Notes after visiting a catalogue house that sells robotics kits to schools and university labs. They want a three-wheel omniwheel robot chassis: a rolling base that drives in any direction and turns on the spot. Teachers add their own controller, 24 V battery, fuse and stop button. They expect to sell 300 a year.

**Use**
- It carries 10 kg on top, normally near the middle. Students will sometimes put it down over a corner, and that mustn't break anything.
- It runs on flat indoor floors in dry rooms, with no steps. At least 8 mm must stay clear under everything but the wheels.
- Supply is 24 V, with 105 W of rated motor output for the three drives together. Each wheel gets 1.32 N·m rated, for up to 4 minutes in 10.
- It reaches at least 0.6 m/s in every direction.
- Wheel rotation is read at 10,000 pulses a turn or finer.
- Noise stays under 60 dB(A) at 1 m, so that a teacher can talk over it.

**Size**
- It turns inside a 420 mm circle, stands no higher than 150 mm and weighs at most 3 kg.
- The electronics need a bay 160 mm across and 60 mm high, open at the sides, with a way to tie a battery down with a 40 mm strap.

**Must fit**
- Schools already hold 36 mm drive units as spares, and these must bolt on. Their face has a 22 mm pilot standing 3 mm high and four M3 holes on a 31 mm circle. The 8 mm shaft ends 22 mm from the face and has a flat, 7 mm across and 12 mm long.
- A technician must be able to change a wheel with hex keys only.

**Money and making**
- The kit should sell at about €600, so our works cost must stay under €300.
- We're a small machine shop that cuts its own gears. There is money for four small moulds at most, and none for press tools.

# The design

### What one wheel has to carry

At the mass limit the base weighs 3 kg, but I aim for 2.5 kg. With 10 kg on top, each wheel then carries 12.5 × 9.81 / 3 = 41 N.

The corner case is worse. The wheels touch the floor about 169 mm from the centre, and the top ends 143 mm out. A payload at that edge puts 1/3 + 2/3 × 143/169 = 0.90 of its weight on one wheel. That is 88 N, or 96 N with the wheel's share of the base.

Rated torque on a 30 mm wheel radius adds 1.32 / 0.03 = 44 N along the floor, at right angles to the weight. Together they make 106 N, and I size the drive for that.

### Three drives lying on the radii

Each drive lies in line with its wheel and points outward. From mounting face to encoder cover it is 114 mm long, and the wheel reaches 41 mm beyond the face. With the faces 140.7 mm from the centre, the base sweeps a circle of 367 mm, and a free space of about 24 mm radius remains between the cover screws' heads for the leads.

Folding the motor back beside the shaft with a belt would shorten the drive. But the straight one already fits the 420 mm circle, and the belt would add two pulleys and another pair of bearings per corner.

A 60 mm wheel suits the 36 mm drive. The bracket round the drive has a 20 mm radius, so 8 mm of clearance needs at least a 56 mm wheel. An 80 mm wheel would raise the whole base by 10 mm, to 145 mm, and cut the push from 44 to 33 N.

### Two decks from one blank

The payload needs a surface of its own above the electronics, so there are two decks. A folded box would close the sides and need two different sheets. Two flat decks can share one laser-cut drawing, which helps the cost target. The price is a few unused holes in each.

The deck is a triangle with cut tips, 268 mm wide, in 3 mm aluminium 5052. Its long edges lie 88.9 mm from the centre, which leaves a 177 mm circle for the bay. With the payload in the middle, a corner reaction of 33 N at 120 mm bends the section through the centre. About 164 mm of width remains there, so the stress is 33 × 120 / (164 × 3² / 6) = 16 MPa.

Two slots of 51 × 5 mm take the battery strap, and a 30 mm centre hole passes the plugs. There are also three crosses of small slots and two single holes.

Six brass posts part the decks. A 60 mm standoff alone would leave no room for wires over a 60 mm battery. I add a 10 mm extension, the same piece that carries the encoder board, and get 70 mm.

### Hanging the drive from a bent plate

A 2.5 mm stainless bracket, laser-cut and bent once, bolts under each corner with four M4 screws and lock nuts. The wheel's 96 N acts 33 mm outside the plate's middle, and the drive's own weight adds 0.2 N·m. At the top screw hole the stress is 3,400 N·mm / 38 mm³ = 89 MPa. Aluminium would need about 3.5 mm for the same stiffness.

The axis lies 27 mm under the deck, which leaves room for the nuts above the drive.

### 27:1 in a 36 mm tube

Each motor has to give 35 W. A bought 36 mm brushed motor gives that at 5,900 rpm, or 0.057 N·m. With gearing at an estimated 86%, 1.32 N·m needs a ratio of 27. The 0.6 m/s target needs 191 rpm, which allows 30.9 at most.

One planetary stage of 27:1 would need a 286-tooth ring on an 11-tooth sun, 143 mm across at module 0.5. Two stages of 1 + 46/11 = 5.18 give 26.85 and share one ring and one tooth size. The wheel then turns at 220 rpm.

At stall the motor's 0.175 N·m becomes 4 N·m. Each slow planet then carries about 94 N per tooth, roughly 107 MPa at the root, which is too much for acetal. Those planets are case-hardened steel. The fast planets see about 20 N, so they are moulded in acetal, for the noise target.

We buy the motor and make the gearbox, since gears are our own trade.

### The overhung shaft

The wheel's outer row of rollers lies 34.5 mm outside the face. Two flanged 8 × 19 × 6 bearings stand 11 mm apart, centre to centre, so the outer one takes (34.5 + 11) / 11 = 4.1 times the wheel's force. At 106 N that is 440 N, against a static rating of 910 N.

The sudden load sets the distance. A payload let go over a corner counts double, so the wheel takes 2 × 88 + 8 = 184 N and the outer bearing 760 N. With the bearings 8 mm apart it would be 980 N, above the rating. The wider spacing makes each drive 3 mm longer.

A third bearing outside the wheel would relieve it. It would also need three more brackets, and they would have to come off for every wheel change. I keep the overhang.

The shaft is 42CrMo4. Its weakest section is the 7 mm clip groove, at 106 × 31.3 / 33.7 = 98 MPa. The stress reverses at every turn, so fatigue at this notch must still be worked out.

### Wheels that roll sideways

One row of five rollers covers only 186° of the rim. So each wheel has two rows, 12 mm apart and turned by half a pitch, and the rollers just overlap. Each row is three 2 mm aluminium plates riveted together. The middle plate grips the roller pins and the outer two shut them in. Laser cutting suits 3,600 plain plates a year without a press tool.

A roller is nitrile rubber moulded on an aluminium core, running on two sintered bronze bushes. With 41 N on one bush the pressure is 41 / (2 × 3) = 7 MPa, of 50 allowed. A ball bearing small enough for a 13 mm roller would have to take the 44 N rim force as end thrust.

The hub slides on the 8 mm shaft and is held by two M4 set screws, one on the flat.

### Counting pulses, and the leads

At the wheel, 10,000 pulses a turn would need a fine disc. On the motor's rear shaft, 10,000 / 26.85 = 373 are enough. A magnet there and an angle chip giving 500 pulses make 13,400 a wheel turn.

Power leads end in keyed two-way plugs rated at 10 A, against 7 A at stall. A four-core lead carries the encoder's supply and signals. All hang under the middle of the lower deck, and none crosses a moving joint.

### Building and servicing

Standoffs and brackets go on the lower deck first. Each gearbox is built up on its front cap, shaft down, then closed by the motor and four long screws. Each drive's shaft goes through its bracket from inside. Wheels follow, then the extensions and the upper deck. Six screws open the bay again.

### Check against the brief

- **10 kg payload:** met in the middle. Over a corner the outer bearing keeps a margin of 2.1 at rated torque. A load let go suddenly there counts double: 184 N on the wheel and about 760 N on the bearing, which leaves a margin of 1.2 to its 910 N. In the bracket it gives (184 × 33 + 200) / 38 = 165 MPa, of about 205 at yield. The lower deck at its posts has yet to be calculated. The sudden load is still to be tested.
- **Floor clearance, 8 mm:** not shown. There are 10 mm under the brackets unloaded, but the sag under 10 kg isn't worked out. The buyer has to draw up the loose leads, and the deck needs ties to hold them there.
- **24 V, 105 W:** met, three motors of 35 W output, which draw about 2.3 A each at that load.
- **1.32 N·m:** not shown. 0.057 × 26.85 × 0.86 = 1.32 leaves no margin, and the 86% is to be tested. Anything less calls for a higher ratio.
- **4 minutes in 10 at rated torque:** to be tested. I estimate 5 in 10, limited by the plugs' 85 °C.
- **0.6 m/s:** met, 0.69 m/s in the slowest direction.
- **10,000 pulses:** met, 13,400.
- **60 dB(A):** to be tested.
- **420 mm circle:** met, 367 mm.
- **150 mm height:** met, 135.4 mm over the screw heads.
- **3 kg:** met, about 2.6 kg.
- **Bay and strap:** met, 177 mm across and 70 mm high, with 51 mm slots.
- **Spare drive units:** met at the face and shaft (22.3 mm bore, 31 mm circle, 8 mm hub). Ask the schools for their length and thread depth.
- **Wheel change:** met for a wheel with its hub, by two set screws. Parting the wheel from its hub takes a cross-head driver. That stays open: it needs hex-socket screws, or the buyer's word that spares come with hubs.
- **Four moulds, no press tools:** met, three moulds.
- **€300 works cost:** not costed, and must be before release.

Weak spots still open:
- There are no springs. A blow of four times the standing load puts 680 N on the outer bearing, three quarters of its rating, so the loaded base must not drop off even a small step.
- With the payload over a corner, a roller coasting at 0.8 m/s on one bush reaches 16 × 0.8 × 2/13 = 2.0 MPa·m/s, above the 1.6 allowed. Such loads should be moved slowly. Either the buyer agrees to limit them to 0.65 m/s, or the bushes must be longer.
- There is no brake, so the base can roll when it has no power. Whether it needs one is a question for the buyer.

design.py (build123d, millimetres) builds the pieces and their assembly, and ends with product, the parts list, where each made piece names the folder of its shop programs. Its other words: bodies: what moves as one, the first standing still; joins: how the copies of a body hold; joints: a tree, each at 0 in the pose drawn; couples: gears, screws, belts and cables; rolls: how it runs on the floor; cables: drawn only; order: each copy with the way it comes from, and how far; show: about six seconds of the product at work; along: threaded on before the wire is fixed; carries: the load of its use; yearly: how many are made in a year; spec: the ratings, loads, sizes and flows of such a product; drives: what moves each axis; tools: tool points with their payload. Part 1 of 2:

FILE: design.py
"""Three-wheel omniwheel chassis: two decks, three 27:1 planetary gearmotors with encoders, three 60 mm omni wheels."""
from math import acos, cos, degrees, pi, radians, sin, sqrt, tan

from build123d import *


# Threads
CLEARANCE = {2.5: 2.7, 3: 3.4, 4: 4.5}
PITCH = {2.5: 0.45, 3: 0.5, 4: 0.7}
EDGE = 0.3  # edge break and lead-in
PRESS = 0.02

# Decks
CORNERS = (90, 210, 330)  # rear, left, right
DECK_W = 268
DECK_SHORT = 40
DECK_T = 3
DECK_CORNER_R = 1
DECK_TIP = (2 * DECK_W - DECK_SHORT) / (2 * sqrt(3))  # centre to a short edge
DECK_SIDE = (DECK_W + DECK_SHORT) / (2 * sqrt(3))  # centre to a long edge
CENTRE_HOLE_D = 30
BOLT_HOLE_D = 5
BOLT_ROWS = (13, 33)  # from the short edge
BOLT_SPAN = 30
POST_INSET = 23
POST_SPAN = 48
SPARE_HOLE_D = 4.5
SPARE_HOLE_X, SPARE_HOLE_Y = 53, 15.5
CROSSES = ((0, 65.5, 15), (-47, -42, 16.5), (47, -42, 16.5))  # x, y, centre to the middle of each slot
CROSS_SLOT_L, CROSS_SLOT_W = 13, 3.2
STRAP_SLOT_L, STRAP_SLOT_W = 51, 5
STRAP_INSET, STRAP_SHIFT = 13, 20.5  # from the edge, and forward of its middle

# Posts
POST_AF = 4.7
POST_CHAMFER = (POST_AF - 0.2, POST_AF + 1, 0.35)  # diameter at the end, diameter further on, length
STANDOFF_L = 60
EXTENSION_L = 10
STUD_L = 7
STUD_RELIEF_D, STUD_RELIEF_W = 2.3, 1
POST_THREAD_L, POST_DRILL_L = 6.5, 7.5
STANDOFF_THREAD_L, STANDOFF_DRILL_L = 8, 10

# Brackets
BRACKET_T = 2.5
BRACKET_W = DECK_SHORT
BRACKET_BEND_R = 2.5
BRACKET_FOOT_L = 42
BRACKET_FOOT_R = 3
AXIS_DROP = 27  # underside of the lower deck to the wheel's axis

# Wheels
WHEEL_D = 60
ROLLERS = 5  # in each row
ROLLER_D, ROLLER_L = 13, 20
ROLLER_EDGE_R = 0.6
ROLLER_CIRCLE_R = (WHEEL_D - ROLLER_D) / 2
CORE_D, CORE_BORE_D = 7, 4
# ISO 2795 sintered bronze bush, good for 50 MPa and 1.6 MPa m/s. A wheel's 41 N on one bush is 7 MPa, and 1 MPa m/s coasting
# at full speed; a blow of 185 N is 31 MPa. The rim force runs along the roller: 133 N at stall is 11 MPa on the bush's end.
ROLLER_BUSH = (2, 5, 3)  # bore, outside, length
ROLLER_BUSH_EDGE = 0.2
ROLLER_PIN_D, ROLLER_PIN_L = ROLLER_BUSH[0] - 0.03, 26  # d7
ROLLER_WASHER = (1.9, 5, 0.5)  # bore, outside, thickness; the pair grips the pin and keeps it in its roller
ROLLER_END_PLAY = 0.1  # on each side of each washer
PLATE_D, PLATE_T = 58, 2
PLATE_CORNER_R = 0.6
POCKET_L = ROLLER_L + 2 * ROLLER_WASHER[2] + 4 * ROLLER_END_PLAY
POCKET_GAP = 0.6
NOTCH_W = ROLLER_PIN_D - PRESS  # its two walls grip the pin, and the plates on either side shut it in
FLANK_LEAD_W, FLANK_LEAD_R = 8, 0.5  # the chamfer that leads a roller's washers into its pocket
RIVET_D, RIVET_HOLE_D, RIVET_CIRCLE_D = 2, 2.2, 48
WHEEL_BORE_D, WHEEL_RECESS_D = 12, 28
WHEEL_HOLES, WHEEL_HOLE_D, WHEEL_HOLE_CIRCLE_D = 6, CLEARANCE[3], 21
WHEEL_SCREWS, WHEEL_SCREW_L = 3, 20
ROW_T = 3 * PLATE_T
SPACER_D, SPACER_T = 28, 6
WHEEL_ANGLES = (54, 33, 264)  # where the first arm of each wheel points

# Hubs
HUB_GAP = 5.5  # from the gearbox's face
HUB_D, HUB_L = 16, 10
HUB_FLANGE_D, HUB_FLANGE_T = 27, 4
HUB_SPIGOT_D, HUB_SPIGOT_L = WHEEL_BORE_D - 0.2, 15
HUB_VENT_D = 6
SET_SCREW_Z = 7
SET_SCREW_ANGLES, SET_SCREW_LENGTHS = (0, 90), (5, 4)  # the first bears on the shaft's flat, and both end flush
HUB_CLOCK = 75  # from a wheel screw to the first set screw

# Gearbox: the usual 36 mm face, with a 22 mm pilot, four M3 on a 31 mm circle and an 8 mm D shaft
GEARBOX_D = 36
CAP_L, RING_L, ADAPTER_L = 12, 21, 5
PILOT_D, PILOT_L = 22, 1.5  # the outer bearing's flange lies on its end
BRACKET_BORE_D = PILOT_D + 0.3  # passes that flange
FACE_SCREWS, FACE_CIRCLE_D = 4, 31
SHAFT_D, SHAFT_END_Z, SHAFT_PLAY = 8, 22, 0.02
FLAT_ACROSS, FLAT_L = 7, 12
SHAFT_CENTRE_D = 2
SEAT_TIGHT = 0.005  # k5
OUTPUT_BEARING = (8, 19, 6)  # bore, outside, width
BEARING_FLANGE_D, BEARING_FLANGE_T = 22, 1.5
BEARING_BALL_D, BEARING_BALL_PLAY, BEARING_LANDS = 3, 0.06, (11.5, 16.5)
BEARING_GAP = 5  # a payload let go over a corner then puts 760 N on the outer bearing, of 910 allowed
FIXED_SEAT_D, FLOATING_SEAT_D = OUTPUT_BEARING[1] - 0.01, OUTPUT_BEARING[1] + 0.01  # N7 for the outer bearing, H7 for the inner
BEARING_FLOAT = 0.1  # under the inner bearing's flange
SHOULDER_D = 10
SHIM_T = 0.2  # chosen on assembly to take up the shaft's end play
CLIP_GROOVE_D, CLIP_D, CLIP_T = 7, 14, 0.9  # DIN 6799
CLIP_GROOVE_W = CLIP_T + 0.05
RECESS_D, RECESS_L = 25, 2.1
SPIGOT_D, SPIGOT_L = RECESS_D - 0.05, 1.5
CAP_ROOM_D = BEARING_FLANGE_D + 0.5
TIE_SCREWS, TIE_CIRCLE_D, TIE_ANGLE, TIE_L = 4, 29.5, 45, 30
TIE_HEAD_D, TIE_HEAD_DEPTH = 5, 7.5
THRUST_D, THRUST_BORE_D, THRUST_T = RECESS_D - 0.3, 9, 0.5

# Two like planetary stages in one ring
MODULE, PRESSURE_ANGLE = 0.5, 20
SUN_TEETH, PLANET_TEETH, RING_TEETH = 11, 17, 46
SUN_SHIFT, PLANET_SHIFT = 0.35, 0.21
BACKLASH = 0.03  # off each tooth
ROOT_R = 0.3 * MODULE
TOOTH_LEAD = 0.4  # chamfer on the ends of teeth that slide into mesh
RING_TIP_D = 22.4
PLANETS = 3
ORBIT_R = MODULE * (RING_TEETH - PLANET_TEETH) / 2
STAGE_RATIO = 1 + RING_TEETH / SUN_TEETH
PLANET_RATIO = -RING_TEETH / PLANET_TEETH  # on its carrier
FAST_W, SLOW_W = 5, 5
END_PLAY = 0.15  # at each of the four running faces
CARRIER_D, CARRIER_T, OUTPUT_CARRIER_T = 21, 3, 3
PLANET_PIN_D = 3
PLANET_BORE_D = PLANET_PIN_D + 0.05
PIN_HOLE_D = PLANET_PIN_D - PRESS
SUN_SEAT_D, SUN_PRESS = 4.3, 0.03
JOURNAL_BORE_D, JOURNAL_BORE_L, JOURNAL_DRILL_L = 3, 4, 5
JOURNAL_D, JOURNAL_L = JOURNAL_BORE_D - 0.05, 3
PINION_W, PINION_PRESS = 6, 0.015  # it holds 2.7 N m; the motor stalls at 0.18

# Motor: 555 size, with a 13 mm boss and two M3 25 apart
MOTOR_D, MOTOR_L = 36, 57
SHIELD_L = 4
CAN_BORE_D, CAN_LAP = 33, 2
MOTOR_BOSS_D, MOTOR_BOSS_L, MOTOR_BOSS_PLAY = 13, 3, 0.05
MOTOR_SCREW_SPAN = 25
MOTOR_HEAD_D, MOTOR_HEAD_DEPTH = 6, 2.6
MOTOR_SHAFT_D, MOTOR_SHAFT_FRONT, MOTOR_SHAFT_REAR = 3.17, 11.5, 5.4
BUSH_D, BUSH_L = 8, 4
FIELD_BORE_D, FIELD_L, FIELD_ARC, FIELD_Z = 24, 32, 140, -25
ARMATURE_D, ARMATURE_L, ARMATURE_SLOTS = 23, 26, 5
WINDING_D, WINDING_CIRCLE_D, END_TURN_L = 6, 14, 4
COMMUTATOR_D, COMMUTATOR_L = 8, 7
BRUSH = (7, 3, 4)
END_CAP_L, END_CAP_STEP_L, END_CAP_BOSS_D, END_CAP_BOSS_L = 5, 2, 10, 2
TERMINAL, TERMINAL_SPAN = (0.5, 2.8, 5), 24

# Encoder
MAGNET_D, MAGNET_T, MAGNET_GLUE = 6, 2.5, 0.05
HOLDER_D, HOLDER_L, HOLDER_GAP = 8, 5.5, 0.5
BOARD_D, BOARD_T = 31, 1.6
BOARD_HOLE_D, BOARD_HOLE_SPAN = 3.2, 23
BOARD_NOTCH_W = 3.5
COVER_WALL, COVER_DRAFT, COVER_GAP = 1.5, 1, 0.4
COVER_EDGE_R = 2.2
COVER_POST_L, COVER_POST_THREAD_L, COVER_POST_DRILL_L = 6, 4.3, 5.1
COVER_SCREW_L = 5
SOCKET = (12, 5, 6.6)  # JST B4B-PH-SM4-TB
WINDOW_GAP = 0.7
SIGNAL_PLUG, SIGNAL_PLUG_SEAT, SIGNAL_PLUG_GRIP = (9.8, 3.4, 6.8), 2, 0.06  # JST PHR-4
POWER_PLUG, POWER_PITCH = (8, 8, 13), 3.96  # JST VHR-2N
POWER_WIRE_D, SIGNAL_CABLE_D = 2, 3
WIRE_HOLE_D = POWER_WIRE_D + 0.3
LEAD_TIE_W, LEAD_TIE_T, LEAD_TIE_HEAD = 2.5, 1, (4, 3.5, 4.2)

# Heights
AXIS_Z = WHEEL_D / 2
LOWER_Z = AXIS_Z + AXIS_DROP
UPPER_Z = LOWER_Z + DECK_T + STANDOFF_L + EXTENSION_L

# Places along a drive's axis, outward from the gearbox's face
FACE_R = DECK_TIP - BRACKET_T
RING_Z = -CAP_L - RING_L
MOTOR_Z = RING_Z - ADAPTER_L
TAIL_Z = MOTOR_Z - MOTOR_L
THRUST_Z = RING_Z + SPIGOT_L
FAST_Z = THRUST_Z + THRUST_T + END_PLAY
CARRIER_Z = FAST_Z + FAST_W + END_PLAY
SLOW_Z = CARRIER_Z + CARRIER_T + END_PLAY
OUTPUT_Z = SLOW_Z + SLOW_W + END_PLAY
PINION_Z = MOTOR_Z + MOTOR_SHAFT_FRONT - PINION_W
NOSE_Z = PILOT_L + BEARING_FLANGE_T
SHOULDER_Z = NOSE_Z - 2 * OUTPUT_BEARING[2] - BEARING_GAP
CAP_FLOOR_Z = SHOULDER_Z + BEARING_FLANGE_T + BEARING_FLOAT
CLIP_Z = NOSE_Z + SHIM_T
HUB_BORE_L = SHAFT_END_Z - HUB_GAP
WHEEL_Z = HUB_GAP + HUB_L + HUB_FLANGE_T
HOLDER_Z = TAIL_Z - END_CAP_BOSS_L - HOLDER_GAP - HOLDER_L
BOARD_Z = TAIL_Z - EXTENSION_L - BOARD_T
COVER_Z = TAIL_Z + END_CAP_STEP_L - COVER_GAP
COVER_L = COVER_Z - BOARD_Z + COVER_POST_L + COVER_WALL

# Loose leads of the rear drive, from its cover to the plugs; they hang under the middle of the lower deck. The other two are turned copies
LEAD_PLUG_AT, SIGNAL_PLUG_AT = (15, -42, 22), (8, -27, 17)
LEAD_WAYS = {
    "red": [(-14, 14, 27), (-19, -2, 19), (-18, -21, 12), (-10, -36, 17), (4, -44, 21)],
    "black": [(9, 15, 25), (-2, 3, 17), (-12, -12, 12), (-11, -29, 15), (3, -38, 21)],
    "signal": [(-5, 11, 31), (-7, -6, 37), (-2, -25, 42), (14, -41, 45), (10, -58, 45), (-8, -61, 46), (-20, -49, 39), (-14, -32, 28), (-3, -28, 19)],
}

ON_FLOOR = (Align.CENTER, Align.CENTER, Align.MIN)
HANGING = (Align.CENTER, Align.CENTER, Align.MAX)
FLIP = Rot(0, 180, 0)


def polar(radius, angle):
    return radius * cos(radians(angle)), radius * sin(radians(angle))


def spaced(count, start=0):
    return [start + k * 360 / count for k in range(count)]


def circle_points(diameter, count, start=0):
    return [polar(diameter / 2, a) for a in spaced(count, start)]


def swung(x, y, angle):
    return x * cos(radians(angle)) - y * sin(radians(angle)), x * sin(radians(angle)) + y * cos(radians(angle))


def corner_points(inset, span):
    """A pair of points at each corner of a deck, inset from its short edge."""
    return [swung(DECK_TIP - inset, side * span / 2, a) for a in CORNERS for side in (-1, 1)]


def half_section(*points):
    """The sketch that a turned piece is revolved from, through (diameter, z) points."""
    with BuildSketch(Plane.XZ) as section:
        with BuildLine():
            Polyline(*[(d / 2, z) for d, z in points], close=True)
        make_face()
    return section.sketch


def sleeve(bore, outside, length, z=0, edge=EDGE):
    """Half section of a ring with all four edges broken."""
    top = z + length
    return half_section((bore + 2 * edge, z), (outside - 2 * edge, z), (outside, z + edge), (outside, top - edge),
                        (outside - 2 * edge, top), (bore + 2 * edge, top), (bore, top - edge), (bore, z + edge))


def tapped_hole(d, thread, drilled, mouth=0, way=-1):
    """Half section of a blind tapped hole that ends in the drill's point."""
    core = d - PITCH[d]
    steps = [(0, 0), (d, 0), (d, thread), (core, thread), (core, drilled), (0, drilled + 0.3 * core)]
    return half_section(*[(x, mouth + way * z) for x, z in steps])


def tip_diameter(teeth, shift):
    return MODULE * (teeth + 2 + 2 * shift)


def gear_outline(teeth, shift, tip_d=None, root_d=None, backlash=BACKLASH):
    """Involute teeth, the first on +x."""
    alpha = radians(PRESSURE_ANGLE)
    tip = (tip_d or tip_diameter(teeth, shift)) / 2
    root = (root_d or MODULE * (teeth - 2.5 + 2 * shift)) / 2
    base = MODULE * teeth / 2 * cos(alpha)
    start = max(base, root)
    radii = [start + (tip - start) * f for f in (0, 0.1, 0.3, 0.6, 1)]
    at_base = (pi / 2 + 2 * shift * tan(alpha) - backlash / MODULE) / teeth + tan(alpha) - alpha
    flank = [(r, degrees(at_base - tan(acos(base / r)) + acos(base / r))) for r in radii]
    foot, land, step = flank[0][1], flank[-1][1], 360 / teeth
    with BuildSketch() as outline:
        with BuildLine():
            for a in spaced(teeth):
                for side in (-1, 1):
                    Spline(*[polar(r, a + side * half) for r, half in flank])
                    if root < base:
                        Line(polar(root, a + side * foot), polar(base, a + side * foot))
                ThreePointArc(polar(tip, a - land), polar(tip, a), polar(tip, a + land))
                ThreePointArc(polar(root, a + foot), polar(root, a + step / 2), polar(root, a + step - foot))
        make_face()
        if root < base:
            fillet(outline.vertices().filter_by(lambda v: Vector(v).length < root + 0.01), ROOT_R)
    return outline.sketch


def ring_teeth():
    """The toothed opening of the ring gear, with a gap on +x."""
    return gear_outline(RING_TEETH, PLANET_SHIFT, tip_diameter(RING_TEETH, PLANET_SHIFT) + MODULE / 2, RING_TIP_D, -BACKLASH)


# Frame

def make_deck():
    with BuildPart() as deck:
        with BuildSketch() as plan:
            Polygon(*corner_points(0, DECK_SHORT), align=None)
            fillet(plan.vertices(), DECK_CORNER_R)
            Circle(CENTRE_HOLE_D / 2, mode=Mode.SUBTRACT)
            with Locations(*[p for row in BOLT_ROWS for p in corner_points(row, BOLT_SPAN)]):
                Circle(BOLT_HOLE_D / 2, mode=Mode.SUBTRACT)
            with Locations(*corner_points(POST_INSET, POST_SPAN)):
                Circle(CLEARANCE[3] / 2, mode=Mode.SUBTRACT)
            with Locations((-SPARE_HOLE_X, SPARE_HOLE_Y), (SPARE_HOLE_X, SPARE_HOLE_Y)):
                Circle(SPARE_HOLE_D / 2, mode=Mode.SUBTRACT)
            for x, y, reach in CROSSES:
                with Locations((x, y)), PolarLocations(reach, 4):
                    SlotOverall(CROSS_SLOT_L, CROSS_SLOT_W, mode=Mode.SUBTRACT)
            for normal, side in ((CORNERS[0] - 60, -1), (CORNERS[0] + 60, 1)):
                with Locations(swung(DECK_SIDE - STRAP_INSET, side * STRAP_SHIFT, normal)):
                    SlotOverall(STRAP_SLOT_L, STRAP_SLOT_W, rotation=normal + 90, mode=Mode.SUBTRACT)
        extrude(amount=DECK_T)
    return deck.part


def post_hexagon():
    with BuildSketch() as hexagon:
        RegularPolygon(POST_AF / 2, 6, major_radius=False)
    return hexagon.sketch


def post_chamfers(length):
    """Half section that chamfers the corners at both ends of a hexagon post."""
    inner, outer, rise = POST_CHAMFER
    return half_section((0, 0), (inner, 0), (outer, rise), (outer, length - rise), (inner, length), (0, length))


def make_standoff():
    with BuildPart() as standoff:
        extrude(post_hexagon(), STANDOFF_L)
        revolve(post_chamfers(STANDOFF_L), mode=Mode.INTERSECT)
        revolve(tapped_hole(3, STANDOFF_THREAD_L, STANDOFF_DRILL_L, 0, 1), mode=Mode.SUBTRACT)
        revolve(tapped_hole(3, STANDOFF_THREAD_L, STANDOFF_DRILL_L, STANDOFF_L), mode=Mode.SUBTRACT)
    return standoff.part


def stud_post(length, thread, drilled):
    """A hexagon post with a stud below z = 0 and a tapped hole in its top."""
    with BuildPart() as post:
        extrude(post_hexagon(), length)
        revolve(post_chamfers(length), mode=Mode.INTERSECT)
        revolve(half_section((0, 0), (STUD_RELIEF_D, 0), (STUD_RELIEF_D, -STUD_RELIEF_W), (3, -STUD_RELIEF_W),
                             (3, EDGE - STUD_L), (3 - 2 * EDGE, -STUD_L), (0, -STUD_L)))
        revolve(tapped_hole(3, thread, drilled, length), mode=Mode.SUBTRACT)
    return post.part


def make_standoff_extension():
    return stud_post(EXTENSION_L, POST_THREAD_L, POST_DRILL_L)


def make_bracket():
    """The gearbox bears on z = 0; the foot lies against the deck at y = AXIS_DROP."""
    outer_r, foot_end = BRACKET_BEND_R + BRACKET_T, BRACKET_T - BRACKET_FOOT_L
    bend_y, under = AXIS_DROP - outer_r, AXIS_DROP - BRACKET_T
    with BuildPart() as bracket:
        with BuildSketch():
            Circle(BRACKET_W / 2)
            Rectangle(BRACKET_W, bend_y, align=(Align.CENTER, Align.MIN))
            Circle(BRACKET_BORE_D / 2, mode=Mode.SUBTRACT)
            with PolarLocations(FACE_CIRCLE_D / 2, FACE_SCREWS):
                Circle(CLEARANCE[3] / 2, mode=Mode.SUBTRACT)
        extrude(amount=BRACKET_T)
        with BuildSketch(Plane.XZ.offset(-bend_y)):
            Rectangle(BRACKET_W, BRACKET_T, align=(Align.CENTER, Align.MIN))
        revolve(axis=Axis((0, bend_y, -BRACKET_BEND_R), (-1, 0, 0)), revolution_arc=90)
        with BuildSketch(Plane.XZ.offset(-under)) as foot:
            with Locations((0, foot_end)):
                Rectangle(BRACKET_W, BRACKET_FOOT_L - outer_r, align=(Align.CENTER, Align.MIN))
            fillet(foot.vertices().group_by(Axis.Y)[0], BRACKET_FOOT_R)
            with Locations(*[(side * BOLT_SPAN / 2, BRACKET_T - row) for row in BOLT_ROWS for side in (-1, 1)]):
                Circle(CLEARANCE[4] / 2, mode=Mode.SUBTRACT)
        extrude(amount=-BRACKET_T)
    return bracket.part


# Wheel

def barrel_radius(along):
    """A roller's radius, which follows the wheel's rim."""
    return sqrt((WHEEL_D / 2) ** 2 - along ** 2) - ROLLER_CIRCLE_R


def plate_outline():
    """Five arms, the first on +x, with a barrel-shaped pocket between each two."""
    half = POCKET_L / 2
    floor, corner = (ROLLER_CIRCLE_R - barrel_radius(along) - POCKET_GAP for along in (0, half))
    with BuildSketch() as pocket:
        with BuildLine():
            ThreePointArc((corner, -half), (floor, 0), (corner, half))
            Polyline((corner, half), (PLATE_D, half), (PLATE_D, -half), (corner, -half))
        make_face()
    with BuildSketch() as outline:
        Circle(PLATE_D / 2)
        with PolarLocations(0, ROLLERS, 180 / ROLLERS):
            add(pocket.sketch, mode=Mode.SUBTRACT)
        fillet([v for v in outline.vertices() if abs(v.Y) > 0.01], PLATE_CORNER_R)
        with PolarLocations(RIVET_CIRCLE_D / 2, ROLLERS):
            Circle(RIVET_HOLE_D / 2, mode=Mode.SUBTRACT)
    return outline.sketch


def make_wheel_plate():
    with BuildPart() as plate:
        extrude(plate_outline(), PLATE_T)
        Hole(WHEEL_BORE_D / 2)
        with PolarLocations(WHEEL_HOLE_CIRCLE_D / 2, WHEEL_HOLES):
            Hole(WHEEL_HOLE_D / 2)
    return plate.part


def make_face_plate():
    """The outermost plate of a wheel: its wide bore is the recess in which the screws' heads lie."""
    with BuildPart() as plate:
        extrude(plate_outline(), PLATE_T)
        Hole(WHEEL_RECESS_D / 2)
    return plate.part


def make_pin_plate():
    """The middle plate of a row. The ends of the roller pins are pressed into its notches, from the chamfered side."""
    pockets = PolarLocations(ROLLER_CIRCLE_R, ROLLERS, 180 / ROLLERS)
    with BuildPart() as plate:
        add(make_wheel_plate())
        with BuildSketch(Plane.XY.offset(PLATE_T - EDGE)) as notches, pockets:
            SlotCenterToCenter(ROLLER_PIN_L, NOTCH_W, rotation=90)
        extrude(notches.sketch, -PLATE_T, mode=Mode.SUBTRACT)
        extrude(notches.sketch, EDGE, taper=-45, mode=Mode.SUBTRACT)
        with BuildSketch(Plane.XY.offset(PLATE_T - EDGE)), pockets:
            RectangleRounded(FLANK_LEAD_W, POCKET_L, FLANK_LEAD_R)
        extrude(amount=EDGE, taper=-45, mode=Mode.SUBTRACT)
    return plate.part


def make_row_spacer():
    with BuildPart() as spacer:
        revolve(sleeve(WHEEL_BORE_D, SPACER_D, SPACER_T))
        with PolarLocations(WHEEL_HOLE_CIRCLE_D / 2, WHEEL_HOLES):
            Hole(WHEEL_HOLE_D / 2)
    return spacer.part


def make_roller_core():
    _, seat_d, seat_l = ROLLER_BUSH
    end = ROLLER_L / 2
    half = [(CORE_D, end), (seat_d + 2 * EDGE, end), (seat_d, end - EDGE), (seat_d, end - seat_l), (CORE_BORE_D, end - seat_l)]
    with BuildPart() as core:
        revolve(half_section(*half, *[(d, -z) for d, z in reversed(half)]))
    return core.part


def make_roller_tyre():
    end = ROLLER_L / 2
    with BuildPart() as tyre:
        with BuildSketch(Plane.XZ) as section:
            with BuildLine():
                ThreePointArc((barrel_radius(end), -end), (ROLLER_D / 2, 0), (barrel_radius(end), end))
                Polyline((barrel_radius(end), end), (CORE_D / 2, end), (CORE_D / 2, -end), (barrel_radius(end), -end))
            make_face()
            fillet(section.vertices().group_by(Axis.X)[-1], ROLLER_EDGE_R)
        revolve()
    return tyre.part


def make_hub():
    flange_top = HUB_L + HUB_FLANGE_T
    top = flange_top + HUB_SPIGOT_L
    with BuildPart() as hub:
        revolve(half_section(
            (SHAFT_D + 2 * EDGE, 0), (HUB_D - 2 * EDGE, 0), (HUB_D, EDGE), (HUB_D, HUB_L),
            (HUB_FLANGE_D - 2 * EDGE, HUB_L), (HUB_FLANGE_D, HUB_L + EDGE), (HUB_FLANGE_D, flange_top - EDGE),
            (HUB_FLANGE_D - 2 * EDGE, flange_top), (HUB_SPIGOT_D, flange_top), (HUB_SPIGOT_D, top - EDGE),
            (HUB_SPIGOT_D - 2 * EDGE, top), (HUB_VENT_D, top), (HUB_VENT_D, HUB_BORE_L), (SHAFT_D, HUB_BORE_L), (SHAFT_D, EDGE)))
        with PolarLocations(WHEEL_HOLE_CIRCLE_D / 2, WHEEL_SCREWS, -HUB_CLOCK):
            Hole(3 / 2)
        for angle in SET_SCREW_ANGLES:
            with Locations(Plane((0, 0, SET_SCREW_Z), z_dir=(*polar(1, angle), 0))):
                Cylinder(4 / 2, HUB_D, align=ON_FLOOR, mode=Mode.SUBTRACT)
    return hub.part


# Gearbox

def make_front_cap():
    """The mounting face is z = 0. Both bearing seats lie in one through bore, and the bearings' flanges stop on its ends."""
    rim, gap_z = -CAP_L - SPIGOT_L, SHOULDER_Z + OUTPUT_BEARING[2]
    with BuildPart() as cap:
        revolve(half_section(
            (FIXED_SEAT_D + 2 * EDGE, PILOT_L), (PILOT_D - 2 * EDGE, PILOT_L), (PILOT_D, PILOT_L - EDGE), (PILOT_D, 0),
            (GEARBOX_D - 2 * EDGE, 0), (GEARBOX_D, -EDGE), (GEARBOX_D, -CAP_L), (SPIGOT_D, -CAP_L),
            (SPIGOT_D, rim + EDGE), (SPIGOT_D - 2 * EDGE, rim), (CAP_ROOM_D, rim), (CAP_ROOM_D, CAP_FLOOR_Z),
            (FLOATING_SEAT_D + 2 * EDGE, CAP_FLOOR_Z), (FLOATING_SEAT_D, CAP_FLOOR_Z + EDGE), (FLOATING_SEAT_D, gap_z + EDGE),
            (FIXED_SEAT_D, gap_z + BEARING_GAP - EDGE), (FIXED_SEAT_D, PILOT_L - EDGE)))
        with PolarLocations(FACE_CIRCLE_D / 2, FACE_SCREWS):
            Hole(3 / 2)
        with PolarLocations(TIE_CIRCLE_D / 2, TIE_SCREWS, TIE_ANGLE):
            CounterBoreHole(CLEARANCE[2.5] / 2, TIE_HEAD_D / 2, TIE_HEAD_DEPTH)
    return cap.part


def make_ring_gear():
    with BuildPart() as ring:
        revolve(sleeve(RECESS_D, GEARBOX_D, RING_L))
        low, high = RECESS_L, RING_L - RECESS_L
        revolve(half_section((RECESS_D, low), (RECESS_D, high), (RING_TIP_D + 2 * TOOTH_LEAD, high), (RING_TIP_D - 2 * TOOTH_LEAD, high - 2 * TOOTH_LEAD),
                             (RING_TIP_D - 2 * TOOTH_LEAD, low + 2 * TOOTH_LEAD), (RING_TIP_D + 2 * TOOTH_LEAD, low)))
        extrude(ring_teeth(), RING_L, mode=Mode.SUBTRACT)
        with PolarLocations(TIE_CIRCLE_D / 2, TIE_SCREWS, TIE_ANGLE):
            Hole(CLEARANCE[2.5] / 2)
    return ring.part


def make_motor_adapter():
    """The motor bears on z = 0."""
    top = ADAPTER_L + SPIGOT_L
    with BuildPart() as adapter:
        revolve(half_section(
            (MOTOR_BOSS_D + 2 * EDGE, 0), (GEARBOX_D - 2 * EDGE, 0), (GEARBOX_D, EDGE), (GEARBOX_D, ADAPTER_L),
            (SPIGOT_D, ADAPTER_L), (SPIGOT_D, top - EDGE), (SPIGOT_D - 2 * EDGE, top), (MOTOR_BOSS_D, top), (MOTOR_BOSS_D, EDGE)))
        with Locations((0, 0, top)), PolarLocations(MOTOR_SCREW_SPAN / 2, 2):
            CounterBoreHole(CLEARANCE[3] / 2, MOTOR_HEAD_D / 2, SPIGOT_L + MOTOR_HEAD_DEPTH)
        with PolarLocations(TIE_CIRCLE_D / 2, TIE_SCREWS, TIE_ANGLE):
            Hole(2.5 / 2)
    return adapter.part


def make_output_shaft():
    """Shaft and second carrier in one piece; z = 0 lies in the gearbox's face, and the flat looks to +x."""
    seat_d, end_d, flange_top = SHAFT_D + SEAT_TIGHT, SHAFT_D - SHAFT_PLAY, OUTPUT_Z + OUTPUT_CARRIER_T
    drill_d = JOURNAL_BORE_D - 0.2
    with BuildPart() as shaft:
        revolve(half_section(
            (JOURNAL_BORE_D + 2 * EDGE, OUTPUT_Z), (CARRIER_D - 2 * EDGE, OUTPUT_Z), (CARRIER_D, OUTPUT_Z + EDGE),
            (CARRIER_D, flange_top - EDGE), (CARRIER_D - 2 * EDGE, flange_top), (SHOULDER_D, flange_top),
            (SHOULDER_D, SHOULDER_Z), (seat_d, SHOULDER_Z), (seat_d, CLIP_Z), (CLIP_GROOVE_D, CLIP_Z),
            (CLIP_GROOVE_D, CLIP_Z + CLIP_GROOVE_W), (end_d, CLIP_Z + CLIP_GROOVE_W), (end_d, SHAFT_END_Z - EDGE),
            (end_d - 2 * EDGE, SHAFT_END_Z), (SHAFT_CENTRE_D, SHAFT_END_Z), (0, SHAFT_END_Z - SHAFT_CENTRE_D * cos(radians(30))),
            (0, OUTPUT_Z + JOURNAL_DRILL_L + 0.3 * drill_d),
            (drill_d, OUTPUT_Z + JOURNAL_DRILL_L), (drill_d, OUTPUT_Z + JOURNAL_BORE_L),
            (JOURNAL_BORE_D, OUTPUT_Z + JOURNAL_BORE_L), (JOURNAL_BORE_D, OUTPUT_Z + EDGE)))
        with Locations((FLAT_ACROSS - SHAFT_D / 2, 0, SHAFT_END_Z)):
            Box(SHAFT_D, SHAFT_D, FLAT_L, align=(Align.MIN, Align.CENTER, Align.MAX), mode=Mode.SUBTRACT)
        with Locations(Pos(0, 0, OUTPUT_Z) * FLIP), PolarLocations(ORBIT_R, PLANETS, 180):
            CounterSinkHole(PIN_HOLE_D / 2, PIN_HOLE_D / 2 + EDGE, counter_sink_angle=90)
    return shaft.part


def make_carrier():
    with BuildPart() as carrier:
        revolve(sleeve(SUN_SEAT_D, CARRIER_D, CARRIER_T))
        with Locations(FLIP), PolarLocations(ORBIT_R, PLANETS, 180):
            CounterSinkHole(PIN_HOLE_D / 2, PIN_HOLE_D / 2 + EDGE, counter_sink_angle=90)
    return carrier.part


def toothed_length(teeth, shift, width):
    """The teeth of a sun or planet, chamfered at both ends."""
    tip_d = tip_diameter(teeth, shift)
    with BuildPart() as gear:
        extrude(gear_outline(teeth, shift), width)
        for z, inward in ((0, 1), (width, -1)):
            revolve(half_section((tip_d - 2 * TOOTH_LEAD, z), (tip_d + 2 * TOOTH_LEAD, z), (tip_d + 2 * TOOTH_LEAD, z + inward * 2 * TOOTH_LEAD)),
                    mode=Mode.SUBTRACT)
    return gear.part


def make_sun_gear():
    """Its stub is pressed into the first carrier; its journal runs in the output shaft."""
    stub_d, width = SUN_SEAT_D + SUN_PRESS, SLOW_W + END_PLAY
    top = width + JOURNAL_L
    with BuildPart() as sun:
        add(toothed_length(SUN_TEETH, SUN_SHIFT, width))
        revolve(half_section((0, -CARRIER_T), (stub_d - 2 * EDGE, -CARRIER_T), (stub_d, EDGE - CARRIER_T), (stub_d, 0), (0, 0)))
        revolve(half_section((0, width), (JOURNAL_D, width), (JOURNAL_D, top - EDGE), (JOURNAL_D - 2 * EDGE, top), (0, top)))
    return sun.part


def bored_gear(teeth, shift, width, bore):
    with BuildPart() as gear:
        add(toothed_length(teeth, shift, width))
        Hole(bore / 2)
        chamfer(gear.edges().filter_by(GeomType.CIRCLE).filter_by(lambda e: e.is_closed), EDGE)
    return gear.part


def make_motor_pinion():
    return bored_gear(SUN_TEETH, SUN_SHIFT, PINION_W, MOTOR_SHAFT_D - PINION_PRESS)


def make_steel_planet():
    return bored_gear(PLANET_TEETH, PLANET_SHIFT, SLOW_W, PLANET_BORE_D)


def make_acetal_planet():
    return bored_gear(PLANET_TEETH, PLANET_SHIFT, FAST_W, PLANET_BORE_D)


def make_thrust_plate():
    return washer(THRUST_BORE_D, THRUST_D, THRUST_T)


# Encoder

def make_magnet_holder():
    """The magnet lies in the pocket at z = 0; the bore above it is pressed on the motor's shaft."""
    pocket_d, bore_d = MAGNET_D + MAGNET_GLUE, MOTOR_SHAFT_D - PRESS
    with BuildPart() as holder:
        revolve(half_section(
            (pocket_d + 2 * EDGE, 0), (HOLDER_D, 0), (HOLDER_D, HOLDER_L - EDGE), (HOLDER_D - 2 * EDGE, HOLDER_L),
            (bore_d + 2 * EDGE, HOLDER_L), (bore_d, HOLDER_L - EDGE), (bore_d, MAGNET_T), (pocket_d, MAGNET_T), (pocket_d, EDGE)))
    return holder.part


def make_encoder_board():
    """The angle chip sits in the middle of the top face, the socket under it; the motor's leads pass the notches."""
    with BuildPart() as board:
        with BuildSketch():
            Circle(BOARD_D / 2)
            with PolarLocations(BOARD_D / 2, 2):
                SlotCenterToCenter(BOARD_D - TERMINAL_SPAN, BOARD_NOTCH_W, mode=Mode.SUBTRACT)
            with PolarLocations(BOARD_HOLE_SPAN / 2, 2, 90):
                Circle(BOARD_HOLE_D / 2, mode=Mode.SUBTRACT)
        extrude(amount=BOARD_T)
    return board.part


def make_cover_post():
    """Its stud passes through the board and clamps it on the encoder post, brass to brass. The cover lies on its top."""
    return stud_post(COVER_POST_L, COVER_POST_THREAD_L, COVER_POST_DRILL_L)


def make_encoder_cover():
    """A cup with its rim at z = 0."""
    lean, floor = tan(radians(COVER_DRAFT)), COVER_WALL - COVER_L
    outer, inner = MOTOR_D / 2, MOTOR_D / 2 - COVER_WALL
    with BuildPart() as cover:
        with BuildSketch(Plane.XZ) as section:
            with BuildLine():
                Polyline((0, -COVER_L), (outer - COVER_L * lean, -COVER_L), (outer, 0), (inner + EDGE, 0), (inner, -EDGE),
                         (inner + (floor + EDGE) * lean, floor), (0, floor), close=True)
            make_face()
            for level, radius in ((floor, COVER_EDGE_R - COVER_WALL), (-COVER_L, COVER_EDGE_R)):
                fillet(section.vertices().filter_by_position(Axis.Y, level - 0.01, level + 0.01).sort_by(Axis.X)[-1], radius)
        revolve()
        extrude(cover_openings(), COVER_L, taper=-COVER_DRAFT, mode=Mode.SUBTRACT)
    return cover.part


def cover_openings():
    with BuildSketch(Plane.XY.offset(-COVER_L)) as openings:
        RectangleRounded(SOCKET[0] + 2 * WINDOW_GAP, SOCKET[1] + 2 * WINDOW_GAP, WINDOW_GAP)
        with PolarLocations(TERMINAL_SPAN / 2, 2):
            Circle(WIRE_HOLE_D / 2)
        with PolarLocations(BOARD_HOLE_SPAN / 2, 2, 90):
            Circle(CLEARANCE[3] / 2)
    return openings.sketch


# The bought motor: z = 0 is its front face

def make_motor_shield():
    boss_d, back = MOTOR_BOSS_D - MOTOR_BOSS_PLAY, -SHIELD_L - CAN_LAP
    with BuildPart() as shield:
        revolve(half_section(
            (BUSH_D, MOTOR_BOSS_L), (boss_d - 2 * EDGE, MOTOR_BOSS_L), (boss_d, MOTOR_BOSS_L - EDGE), (boss_d, 0),
            (MOTOR_D - 2 * EDGE, 0), (MOTOR_D, -EDGE), (MOTOR_D, -SHIELD_L), (CAN_BORE_D, -SHIELD_L), (CAN_BORE_D, back), (BUSH_D, back)))
        with PolarLocations(MOTOR_SCREW_SPAN / 2, 2):
            Hole(3 / 2)
    return shield.part


def make_motor_can():
    return washer(CAN_BORE_D, MOTOR_D, MOTOR_L - SHIELD_L - END_CAP_L)


def make_field_magnet():
    with BuildPart() as magnet:
        with BuildSketch():
            SlotArc(CenterArc((0, 0), (FIELD_BORE_D + CAN_BORE_D) / 4, -FIELD_ARC / 2, FIELD_ARC, mode=Mode.PRIVATE), (CAN_BORE_D - FIELD_BORE_D) / 2)
        extrude(amount=FIELD_L / 2, both=True)
    return magnet.part


def make_motor_end_cap():
    """z = 0 is the motor's rear face. The step centres the encoder's cover."""
    step_d, top = MOTOR_D - 2 * COVER_WALL - 0.2, END_CAP_L + CAN_LAP
    with BuildPart() as cap:
        revolve(half_section(
            (BUSH_D, -END_CAP_BOSS_L), (END_CAP_BOSS_D, -END_CAP_BOSS_L), (END_CAP_BOSS_D, 0), (step_d - 2 * EDGE, 0), (step_d, EDGE),
            (step_d, END_CAP_STEP_L), (MOTOR_D, END_CAP_STEP_L), (MOTOR_D, END_CAP_L), (CAN_BORE_D, END_CAP_L), (CAN_BORE_D, top), (BUSH_D, top)))
        with PolarLocations(BOARD_HOLE_SPAN / 2, 2, 90):
            Hole(3 / 2)
    return cap.part


def make_motor_bush():
    return washer(MOTOR_SHAFT_D + 0.04, BUSH_D, BUSH_L)


def make_motor_brush():
    with BuildPart() as brush:
        with Locations((COMMUTATOR_D / 2, 0)):
            Box(*BRUSH, align=(Align.MIN, Align.CENTER, Align.MIN))
    return brush.part


def make_motor_terminal():
    with BuildPart() as terminal:
        Box(*TERMINAL, align=HANGING)
    return terminal.part


def make_armature():
    """Shaft and slotted laminations."""
    with BuildPart() as armature:
        with Locations((0, 0, MOTOR_SHAFT_FRONT)):
            Cylinder(MOTOR_SHAFT_D / 2, MOTOR_SHAFT_FRONT + MOTOR_L + MOTOR_SHAFT_REAR, align=HANGING)
        chamfer(armature.edges().filter_by(GeomType.CIRCLE), EDGE)
        with BuildSketch(Plane.XY.offset(FIELD_Z)):
            Circle(ARMATURE_D / 2)
            with PolarLocations(WINDING_CIRCLE_D / 2, ARMATURE_SLOTS):
                Circle(WINDING_D / 2, mode=Mode.SUBTRACT)
                Rectangle(ARMATURE_D, WINDING_D / 3, align=(Align.MIN, Align.CENTER), mode=Mode.SUBTRACT)
        extrude(amount=ARMATURE_L / 2, both=True)
    return armature.part


def make_armature_winding():
    """Coils, end turns and commutator."""
    rear = FIELD_Z - ARMATURE_L / 2 - END_TURN_L
    with BuildPart() as winding:
        with Locations((0, 0, FIELD_Z)), PolarLocations(WINDING_CIRCLE_D / 2, ARMATURE_SLOTS):
            Cylinder(WINDING_D / 2, ARMATURE_L + END_TURN_L)
        for z in (rear, FIELD_Z + ARMATURE_L / 2):
            revolve(sleeve(MOTOR_SHAFT_D, WINDING_CIRCLE_D + WINDING_D + 1, END_TURN_L, z))
        with Locations((0, 0, rear)):
            Cylinder(COMMUTATOR_D / 2, COMMUTATOR_L, align=HANGING)
        Hole(MOTOR_SHAFT_D / 2)
    return winding.part


# Standard parts

def washer(bore, outside, thickness):
    with BuildPart() as ring:
        Cylinder(outside / 2, thickness, align=ON_FLOOR)
        Hole(bore / 2)
    return ring.part


def pin(d, length, edge=None):
    with BuildPart() as dowel:
        Cylinder(d / 2, length, align=ON_FLOOR)
        chamfer(dowel.edges().filter_by(GeomType.CIRCLE), edge or d / 10)
    return dowel.part


def shank(d, length):
    """Half-section points of a screw below z = 0."""
    return (0, -length), (0.76 * d, -length), (d, 0.12 * d - length), (d, 0)


def pan_screw(length):
    """ISO 7045 M3."""
    head_d, head_h = 5.6, 2.4
    with BuildPart() as screw:
        revolve(half_section(*shank(3, length), (head_d, 0), (head_d, head_h), (0, head_h)))
        fillet(screw.edges().group_by(Axis.Z)[-1], 1.4)
        with Locations((0, 0, head_h)):
            Box(3, 0.7, 1.4, align=HANGING, mode=Mode.SUBTRACT)
            Box(0.7, 3, 1.4, align=HANGING, mode=Mode.SUBTRACT)
    return screw.part


def cap_screw(d, length):
    """ISO 4762."""
    head_d, key = {2.5: (4.5, 2), 4: (7, 3)}[d]
    with BuildPart() as screw:
        revolve(half_section(*shank(d, length), (head_d, 0), (head_d, 0.9 * d), (0.9 * head_d, d), (0, d)))
        with BuildSketch(Plane.XY.offset(d)):
            RegularPolygon(key / 2, 6, major_radius=False)
        extrude(amount=-0.55 * d, mode=Mode.SUBTRACT)
    return screw.part


def set_screw(length):
    """ISO 4026 M4."""
    with BuildPart() as screw:
        revolve(half_section(*shank(4, length), (0, 0)))
        with BuildSketch():
            RegularPolygon(1, 6, major_radius=False)
        extrude(amount=-2, mode=Mode.SUBTRACT)
    return screw.part


def make_lock_nut():
    """ISO 10511 M4."""
    with BuildPart() as nut:
        with BuildSketch():
            RegularPolygon(3.5, 6, major_radius=False)
        extrude(amount=5)
        revolve(half_section((4, 0), (7, 0), (8.2, 0.45), (8.2, 2.75), (7, 3.2), (6.6, 3.2), (6.6, 4.5), (5.6, 5), (4, 5)), mode=Mode.INTERSECT)
    return nut.part


def make_rivet():
    head_r, head_h = 1.75, 1.2
    with BuildPart() as rivet:
        with BuildSketch(Plane.XZ):
            with BuildLine():
                TangentArc((0, head_h), (head_r, 0), tangent=(1, 0))
                Polyline((head_r, 0), (RIVET_D / 2, 0), (RIVET_D / 2, -ROW_T), (head_r, -ROW_T))
                TangentArc((0, -ROW_T - head_h), (head_r, -ROW_T), tangent=(1, 0))
                Line((0, -ROW_T - head_h), (0, head_h))
            make_face()
        revolve()
    return rivet.part


def make_roller_bush():
    bore, outside, length = ROLLER_BUSH
    with BuildPart() as bush:
        revolve(sleeve(bore, outside + PRESS, length, edge=ROLLER_BUSH_EDGE))
    return bush.part


def ball_track(ball_d):
    """Half section of the ring that an output bearing's balls sweep, drawn square"""
    bore, outside, width = OUTPUT_BEARING
    with BuildSketch(Plane.XZ) as track:
        with Locations(((bore + outside) / 4, width / 2)):
            Rectangle(ball_d, ball_d)
    return track.sketch


def make_output_inner_ring():
    bore, _, width = OUTPUT_BEARING
    with BuildPart() as ring:
        revolve(sleeve(bore, BEARING_LANDS[0], width))
        revolve(ball_track(BEARING_BALL_D + BEARING_BALL_PLAY), mode=Mode.SUBTRACT)
    return ring.part


def make_output_outer_ring():
    """With the balls and both shields, which lie below its faces. The flange stands on z = 0."""
    _, outside, width = OUTPUT_BEARING
    gap_d, shield_d = BEARING_LANDS[0] + 0.1, BEARING_LANDS[1]
    with BuildPart() as ring:
        revolve(half_section(
            (shield_d, 0), (BEARING_FLANGE_D, 0), (BEARING_FLANGE_D, BEARING_FLANGE_T), (outside, BEARING_FLANGE_T), (outside, width - EDGE),
            (outside - 2 * EDGE, width), (shield_d, width), (shield_d, width - EDGE), (gap_d, width - EDGE), (gap_d, EDGE), (shield_d, EDGE)))
        revolve(ball_track(BEARING_BALL_D))
    return ring.part


def make_e_clip():
    with BuildPart() as clip:
        with BuildSketch():
            Circle(CLIP_D / 2)
            Circle(CLIP_GROOVE_D / 2, mode=Mode.SUBTRACT)
            Polygon((0, -2.7), (CLIP_D, -3.7), (CLIP_D, 3.7), (0, 2.7), align=None, mode=Mode.SUBTRACT)
        extrude(amount=CLIP_T)
    return clip.part


def make_encoder_socket():
    """Stands on z = 0; the slot in its wall keys the plug."""
    with BuildPart() as socket:
        Box(*SOCKET, align=ON_FLOOR)
        with Locations((0, 0, SIGNAL_PLUG_SEAT)):
            Box(SIGNAL_PLUG[0] - SIGNAL_PLUG_GRIP, SIGNAL_PLUG[1] - SIGNAL_PLUG_GRIP, SOCKET[2], align=ON_FLOOR, mode=Mode.SUBTRACT)
            Box(SIGNAL_PLUG[0] / 2, SOCKET[1], SOCKET[2], align=(Align.CENTER, Align.MIN, Align.MIN), mode=Mode.SUBTRACT)
    return socket.part


def make_signal_plug():
    with BuildPart() as plug:
        Box(*SIGNAL_PLUG, align=ON_FLOOR)
        Box(SIGNAL_PLUG[0] / 2, SOCKET[1] / 2, SIGNAL_PLUG[2], align=(Align.CENTER, Align.MIN, Align.MIN))
    return plug.part


def make_power_plug():
    """The wires enter at z = 0; the latch on its back keys it."""
    width, height, length = POWER_PLUG
    with BuildPart() as plug:
        Box(*POWER_PLUG, align=ON_FLOOR)
        with Locations((0, height / 2, length / 3)):
            Box(width / 2, 1.5, 2 * length / 3, align=(Align.CENTER, Align.MIN, Align.MIN))
        with Locations((0, 0, length)), GridLocations(POWER_PITCH, 0, 2, 1):
            Box(1.6, 1.6, length / 2, align=HANGING, mode=Mode.SUBTRACT)
    return plug.part


def make_lead_tie():
    """Drawn tight round a lead, with its tail cut off. Its head bears on z = 0."""
    with BuildPart() as tie:
        with Locations((0, POWER_WIRE_D / 2 + LEAD_TIE_T / 2)):
            Box(*LEAD_TIE_HEAD, align=(Align.CENTER, Align.MIN, Align.MIN))
        with Locations((0, 0, LEAD_TIE_HEAD[2] / 2)):
            Cylinder(POWER_WIRE_D / 2 + LEAD_TIE_T, LEAD_TIE_W)
        Hole(POWER_WIRE_D / 2)
    return tie.part


# Frames of the three drives: z runs outward along the axis from the gearbox's face, y is up
DRIVES = [Plane((*polar(FACE_R, a), AXIS_Z), x_dir=(*polar(1, a + 90), 0), z_dir=(*polar(1, a), 0)).location for a in CORNERS]
OUTPUT_ANGLES = [a + HUB_CLOCK for a in WHEEL_ANGLES]
CARRIER_ANGLES = [a * STAGE_RATIO for a in OUTPUT_ANGLES]
OUTPUTS = [d * Rot(0, 0, a) for d, a in zip(DRIVES, OUTPUT_ANGLES)]
CARRIERS = [d * Rot(0, 0, a) for d, a in zip(DRIVES, CARRIER_ANGLES)]
ROTORS = [d * Rot(0, 0, a * STAGE_RATIO) for d, a in zip(DRIVES, CARRIER_ANGLES)]
WHEELS = [d * Pos(0, 0, WHEEL_Z) * Rot(0, 0, a) for d, a in zip(DRIVES, WHEEL_ANGLES)]
# Half a turn staggers the inner row by half a pitch and keeps the six holes in line
ROWS = [row for w in WHEELS for row in (w * Rot(0, 0, 180), w * Pos(0, 0, ROW_T + SPACER_T))]
ROLLER_PLACES = [row * Rot(0, 0, a) * Pos(ROLLER_CIRCLE_R, 0, ROW_T / 2) * Rot(90, 0, 0) for row in ROWS for a in spaced(ROLLERS, 180 / ROLLERS)]
ROLLER_ENDS = [r * end * Pos(0, 0, ROLLER_L / 2) for r in ROLLER_PLACES for end in (Pos(), FLIP)]
POSTS = [Pos(x, y) for x, y in corner_points(POST_INSET, POST_SPAN)]
BOLTS = [d * Pos(side * BOLT_SPAN / 2, AXIS_DROP, BRACKET_T - row) * Rot(-90, 0, 0) for d in DRIVES for row in BOLT_ROWS for side in (-1, 1)]

SET_SCREWS = [[o * Rot(0, 0, a) * Pos(seat + length, 0, HUB_GAP + SET_SCREW_Z) * Rot(0, 90, 0) for o in OUTPUTS]
              for a, length, seat in zip(SET_SCREW_ANGLES, SET_SCREW_LENGTHS, (FLAT_ACROSS - SHAFT_D / 2, (SHAFT_D - SHAFT_PLAY) / 2))]
LEAD_FRAMES = [Rot(0, 0, a - CORNERS[0]) for a in CORNERS]


def along(frames, z):
    return [f * Pos(0, 0, z) for f in frames]


def around(frames, z, diameter, count, start=0):
    return [f * Pos(x, y, z) for f in frames for x, y in circle_points(diameter, count, start)]


def planets(carrier_angles, z):
    """Each planet stands as it has rolled in the ring from +x."""
    return [d * Rot(0, 0, a) * Pos(ORBIT_R, 0, z) * Rot(0, 0, a * PLANET_RATIO) for d, c in zip(DRIVES, carrier_angles) for a in spaced(PLANETS, c)]


def placed(part, places, turn=Pos()):
    return [place * turn * part for place in places]


FAST_PLANETS = planets(CARRIER_ANGLES, FAST_Z)
SLOW_PLANETS = planets(OUTPUT_ANGLES, SLOW_Z)
OUTPUT_BEARINGS = [d * end for d in DRIVES for end in (Pos(0, 0, SHOULDER_Z), Pos(0, 0, NOSE_Z) * FLIP)]
WHEEL_PLATES = [place for inner, outer in zip(ROWS[::2], ROWS[1::2]) for place in (inner, inner * Pos(0, 0, 2 * PLATE_T), outer)]

if __name__ == "__main__":
    deck, extension, signal_plug = make_deck(), make_standoff_extension(), make_signal_plug()
    m3x8 = pan_screw(8)
    assembly = Compound(children=[
        Pos(0, 0, LOWER_Z) * deck,  # Deck-1
        Pos(0, 0, UPPER_Z) * deck,  # Deck-2
        *placed(make_standoff(), along(POSTS, LOWER_Z + DECK_T)),  # Standoff
        *placed(extension, along(POSTS, UPPER_Z - EXTENSION_L)),  # Standoff extension
        *placed(m3x8, along(POSTS, LOWER_Z), FLIP),  # Deck screw
        *placed(m3x8, along(POSTS, UPPER_Z + DECK_T)),  # Deck screw
        *placed(make_bracket(), DRIVES),  # Bracket
        *placed(cap_screw(4, 12), along(BOLTS, DECK_T)),  # Bracket screw
        *placed(make_lock_nut(), along(BOLTS, -BRACKET_T), FLIP),  # Bracket nut
        *placed(m3x8, around(DRIVES, BRACKET_T, FACE_CIRCLE_D, FACE_SCREWS)),  # Face screw
        *placed(make_front_cap(), DRIVES),  # Front cap
        *placed(make_ring_gear(), along(DRIVES, RING_Z)),  # Ring gear
        *placed(make_motor_adapter(), along(DRIVES, MOTOR_Z)),  # Motor adapter
        *placed(cap_screw(2.5, TIE_L), around(DRIVES, -TIE_HEAD_DEPTH, TIE_CIRCLE_D, TIE_SCREWS, TIE_ANGLE)),  # Tie screw
        *placed(m3x8, around(DRIVES, RING_Z - MOTOR_HEAD_DEPTH, MOTOR_SCREW_SPAN, 2)),  # Motor screw
        *placed(make_thrust_plate(), along(DRIVES, THRUST_Z)),  # Thrust plate
        *placed(make_output_outer_ring(), OUTPUT_BEARINGS),  # Output bearing outer ring
        *placed(make_output_inner_ring(), OUTPUT_BEARINGS),  # Output bearing inner ring
        *placed(washer(SHAFT_D + 0.1, SHOULDER_D, BEARING_GAP), along(OUTPUTS, SHOULDER_Z + OUTPUT_BEARING[2])),  # Bearing spacer
        *placed(make_output_shaft(), OUTPUTS),  # Output shaft
        *placed(washer(SHAFT_D + 0.1, SHOULDER_D, SHIM_T), along(OUTPUTS, NOSE_Z)),  # Shim
        *placed(make_e_clip(), along(OUTPUTS, CLIP_Z)),  # E-clip
        *placed(pin(PLANET_PIN_D, SLOW_W + OUTPUT_CARRIER_T), along(SLOW_PLANETS, END_PLAY)),  # Slow planet pin
        *placed(make_steel_planet(), SLOW_PLANETS),  # Steel planet
        *placed(make_carrier(), along(CARRIERS, CARRIER_Z)),  # Carrier
        *placed(make_sun_gear(), along(CARRIERS, CARRIER_Z + CARRIER_T)),  # Sun gear
        *placed(pin(PLANET_PIN_D, FAST_W + CARRIER_T), along(FAST_PLANETS, END_PLAY)),  # Fast planet pin
        *placed(make_acetal_planet(), FAST_PLANETS),  # Acetal planet
        *placed(make_motor_pinion(), along(ROTORS, PINION_Z)),  # Motor pinion
        *placed(make_motor_shield(), along(DRIVES, MOTOR_Z)),  # Motor shield
        *placed(make_motor_can(), along(DRIVES, TAIL_Z + END_CAP_L)),  # Motor can
        *placed(make_field_magnet(), [d * Rot(0, 0, a) for d in along(DRIVES, MOTOR_Z + FIELD_Z) for a in spaced(2)]),  # Field magnet
        *placed(make_motor_end_cap(), along(DRIVES, TAIL_Z)),  # Motor end cap
        *placed(make_motor_bush(), [d * Pos(0, 0, z) for d in DRIVES for z in (MOTOR_Z + MOTOR_BOSS_L - BUSH_L, TAIL_Z - END_CAP_BOSS_L)]),  # Motor bush
        *placed(make_motor_brush(), [d * Rot(0, 0, a) for d in along(DRIVES, TAIL_Z + END_CAP_L + CAN_LAP) for a in spaced(2)]),  # Motor brush
        *placed(make_motor_terminal(), around(DRIVES, TAIL_Z, TERMINAL_SPAN, 2)),  # Motor terminal
        *placed(make_armature(), along(ROTORS, MOTOR_Z)),  # Armature
        *placed(make_armature_winding(), along(ROTORS, MOTOR_Z)),  # Armature winding
        *placed(make_magnet_holder(), along(ROTORS, HOLDER_Z)),  # Magnet holder
        *placed(pin(MAGNET_D, MAGNET_T, 0.2), along(ROTORS, HOLDER_Z)),  # Encoder magnet
        *placed(extension, around(DRIVES, TAIL_Z, BOARD_HOLE_SPAN, 2, 90), FLIP),  # Encoder post
        *placed(make_encoder_board(), along(DRIVES, BOARD_Z)),  # Encoder board
        *placed(make_encoder_socket(), along(DRIVES, BOARD_Z), FLIP),  # Encoder socket
        *placed(make_cover_post(), around(DRIVES, BOARD_Z, BOARD_HOLE_SPAN, 2, 90), FLIP),  # Cover post
        *placed(make_lead_tie(), around(DRIVES, COVER_Z - COVER_L + COVER_WALL, TERMINAL_SPAN, 2)),  # Lead tie
        *placed(make_encoder_cover(), along(DRIVES, COVER_Z)),  # Encoder cover
        *placed(pan_screw(COVER_SCREW_L), around(DRIVES, COVER_Z - COVER_L, BOARD_HOLE_SPAN, 2, 90), FLIP),  # Cover screw
        *placed(signal_plug, along(DRIVES, BOARD_Z - SIGNAL_PLUG_SEAT), FLIP),  # Signal plug
        *placed(signal_plug, LEAD_FRAMES, Pos(SIGNAL_PLUG_AT) * Rot(90, -90, 0) * Pos(0, 0, -SIGNAL_PLUG[2])),  # Signal plug
        *placed(make_power_plug(), LEAD_FRAMES, Pos(LEAD_PLUG_AT) * Rot(90, 90, 0)),  # Power plug
        *placed(make_hub(), along(OUTPUTS, HUB_GAP)),  # Hub
        *placed(set_screw(SET_SCREW_LENGTHS[0]), SET_SCREWS[0]),  # Set screw
        *placed(set_screw(SET_SCREW_LENGTHS[1]), SET_SCREWS[1]),  # Short set screw
        *placed(make_row_spacer(), along(WHEELS, ROW_T)),  # Row spacer
        *placed(pan_screw(WHEEL_SCREW_L), around(WHEELS, 2 * ROW_T + SPACER_T - PLATE_T, WHEEL_HOLE_CIRCLE_D, WHEEL_SCREWS)),  # Wheel screw
        *placed(make_wheel_plate(), WHEEL_PLATES),  # Wheel plate
        *placed(make_face_plate(), along(ROWS[1::2], 2 * PLATE_T)),  # Face plate
        *placed(make_pin_plate(), along(ROWS, PLATE_T)),  # Pin plate
        *placed(make_rivet(), around(ROWS, ROW_T, RIVET_CIRCLE_D, ROLLERS)),  # Rivet
        *placed(make_roller_tyre(), ROLLER_PLACES),  # Roller tyre
        *placed(make_roller_core(), ROLLER_PLACES),  # Roller core
        *placed(pin(ROLLER_PIN_D, ROLLER_PIN_L), along(ROLLER_PLACES, -ROLLER_PIN_L / 2)),  # Roller pin
        *placed(make_roller_bush(), ROLLER_ENDS, FLIP),  # Roller bush
        *placed(washer(*ROLLER_WASHER), along(ROLLER_ENDS, ROLLER_END_PLAY)),  # Roller washer
    ])


NAMES = ("rear", "left", "right")
ALL_ROLLERS = range(len(ROLLER_PLACES))
MOTOR = "brushed DC motor 36 x 57, 24 V 35 W, 5900 rpm, 2.3 A rated, 7 A stalled, two shaft ends"
MOTOR_PARTS = {"Motor shield": 1, "Motor can": 1, "Field magnet": 2, "Motor end cap": 1, "Motor bush": 2, "Motor brush": 2,
               "Motor terminal": 2, "Armature": 1, "Armature winding": 1}
RATED_NM, PEAK_NM, WHEEL_RPM = 1.32, 4, 220
PAYLOAD_KG = 10
PAYLOAD_N = 9.81 * PAYLOAD_KG
UP, DOWN = [0, 0, 1], [0, 0, -1]


def one(piece, index):
    return f"{piece}-{index + 1}"


def some(piece, index, each):
    """The copies of the drive, row or roller of that index."""
    return [one(piece, index * each + k) for k in range(each)]


def point(place, *xyz):
    return list((place * Pos(*xyz)).position) if xyz else list(place.position)


def way(place, x=0, y=0, z=1):
    return list((place * Pos(x, y, z)).position - place.position)


def put(copies, side, travel):
    return {"put": [copies] if isinstance(copies, str) else copies, "from": side, "travel": travel}


def hinge(name, on, place):
    return {"name": name, "type": "hinge", "on": on, "moves": name, "at": point(place), "axis": way(place)}
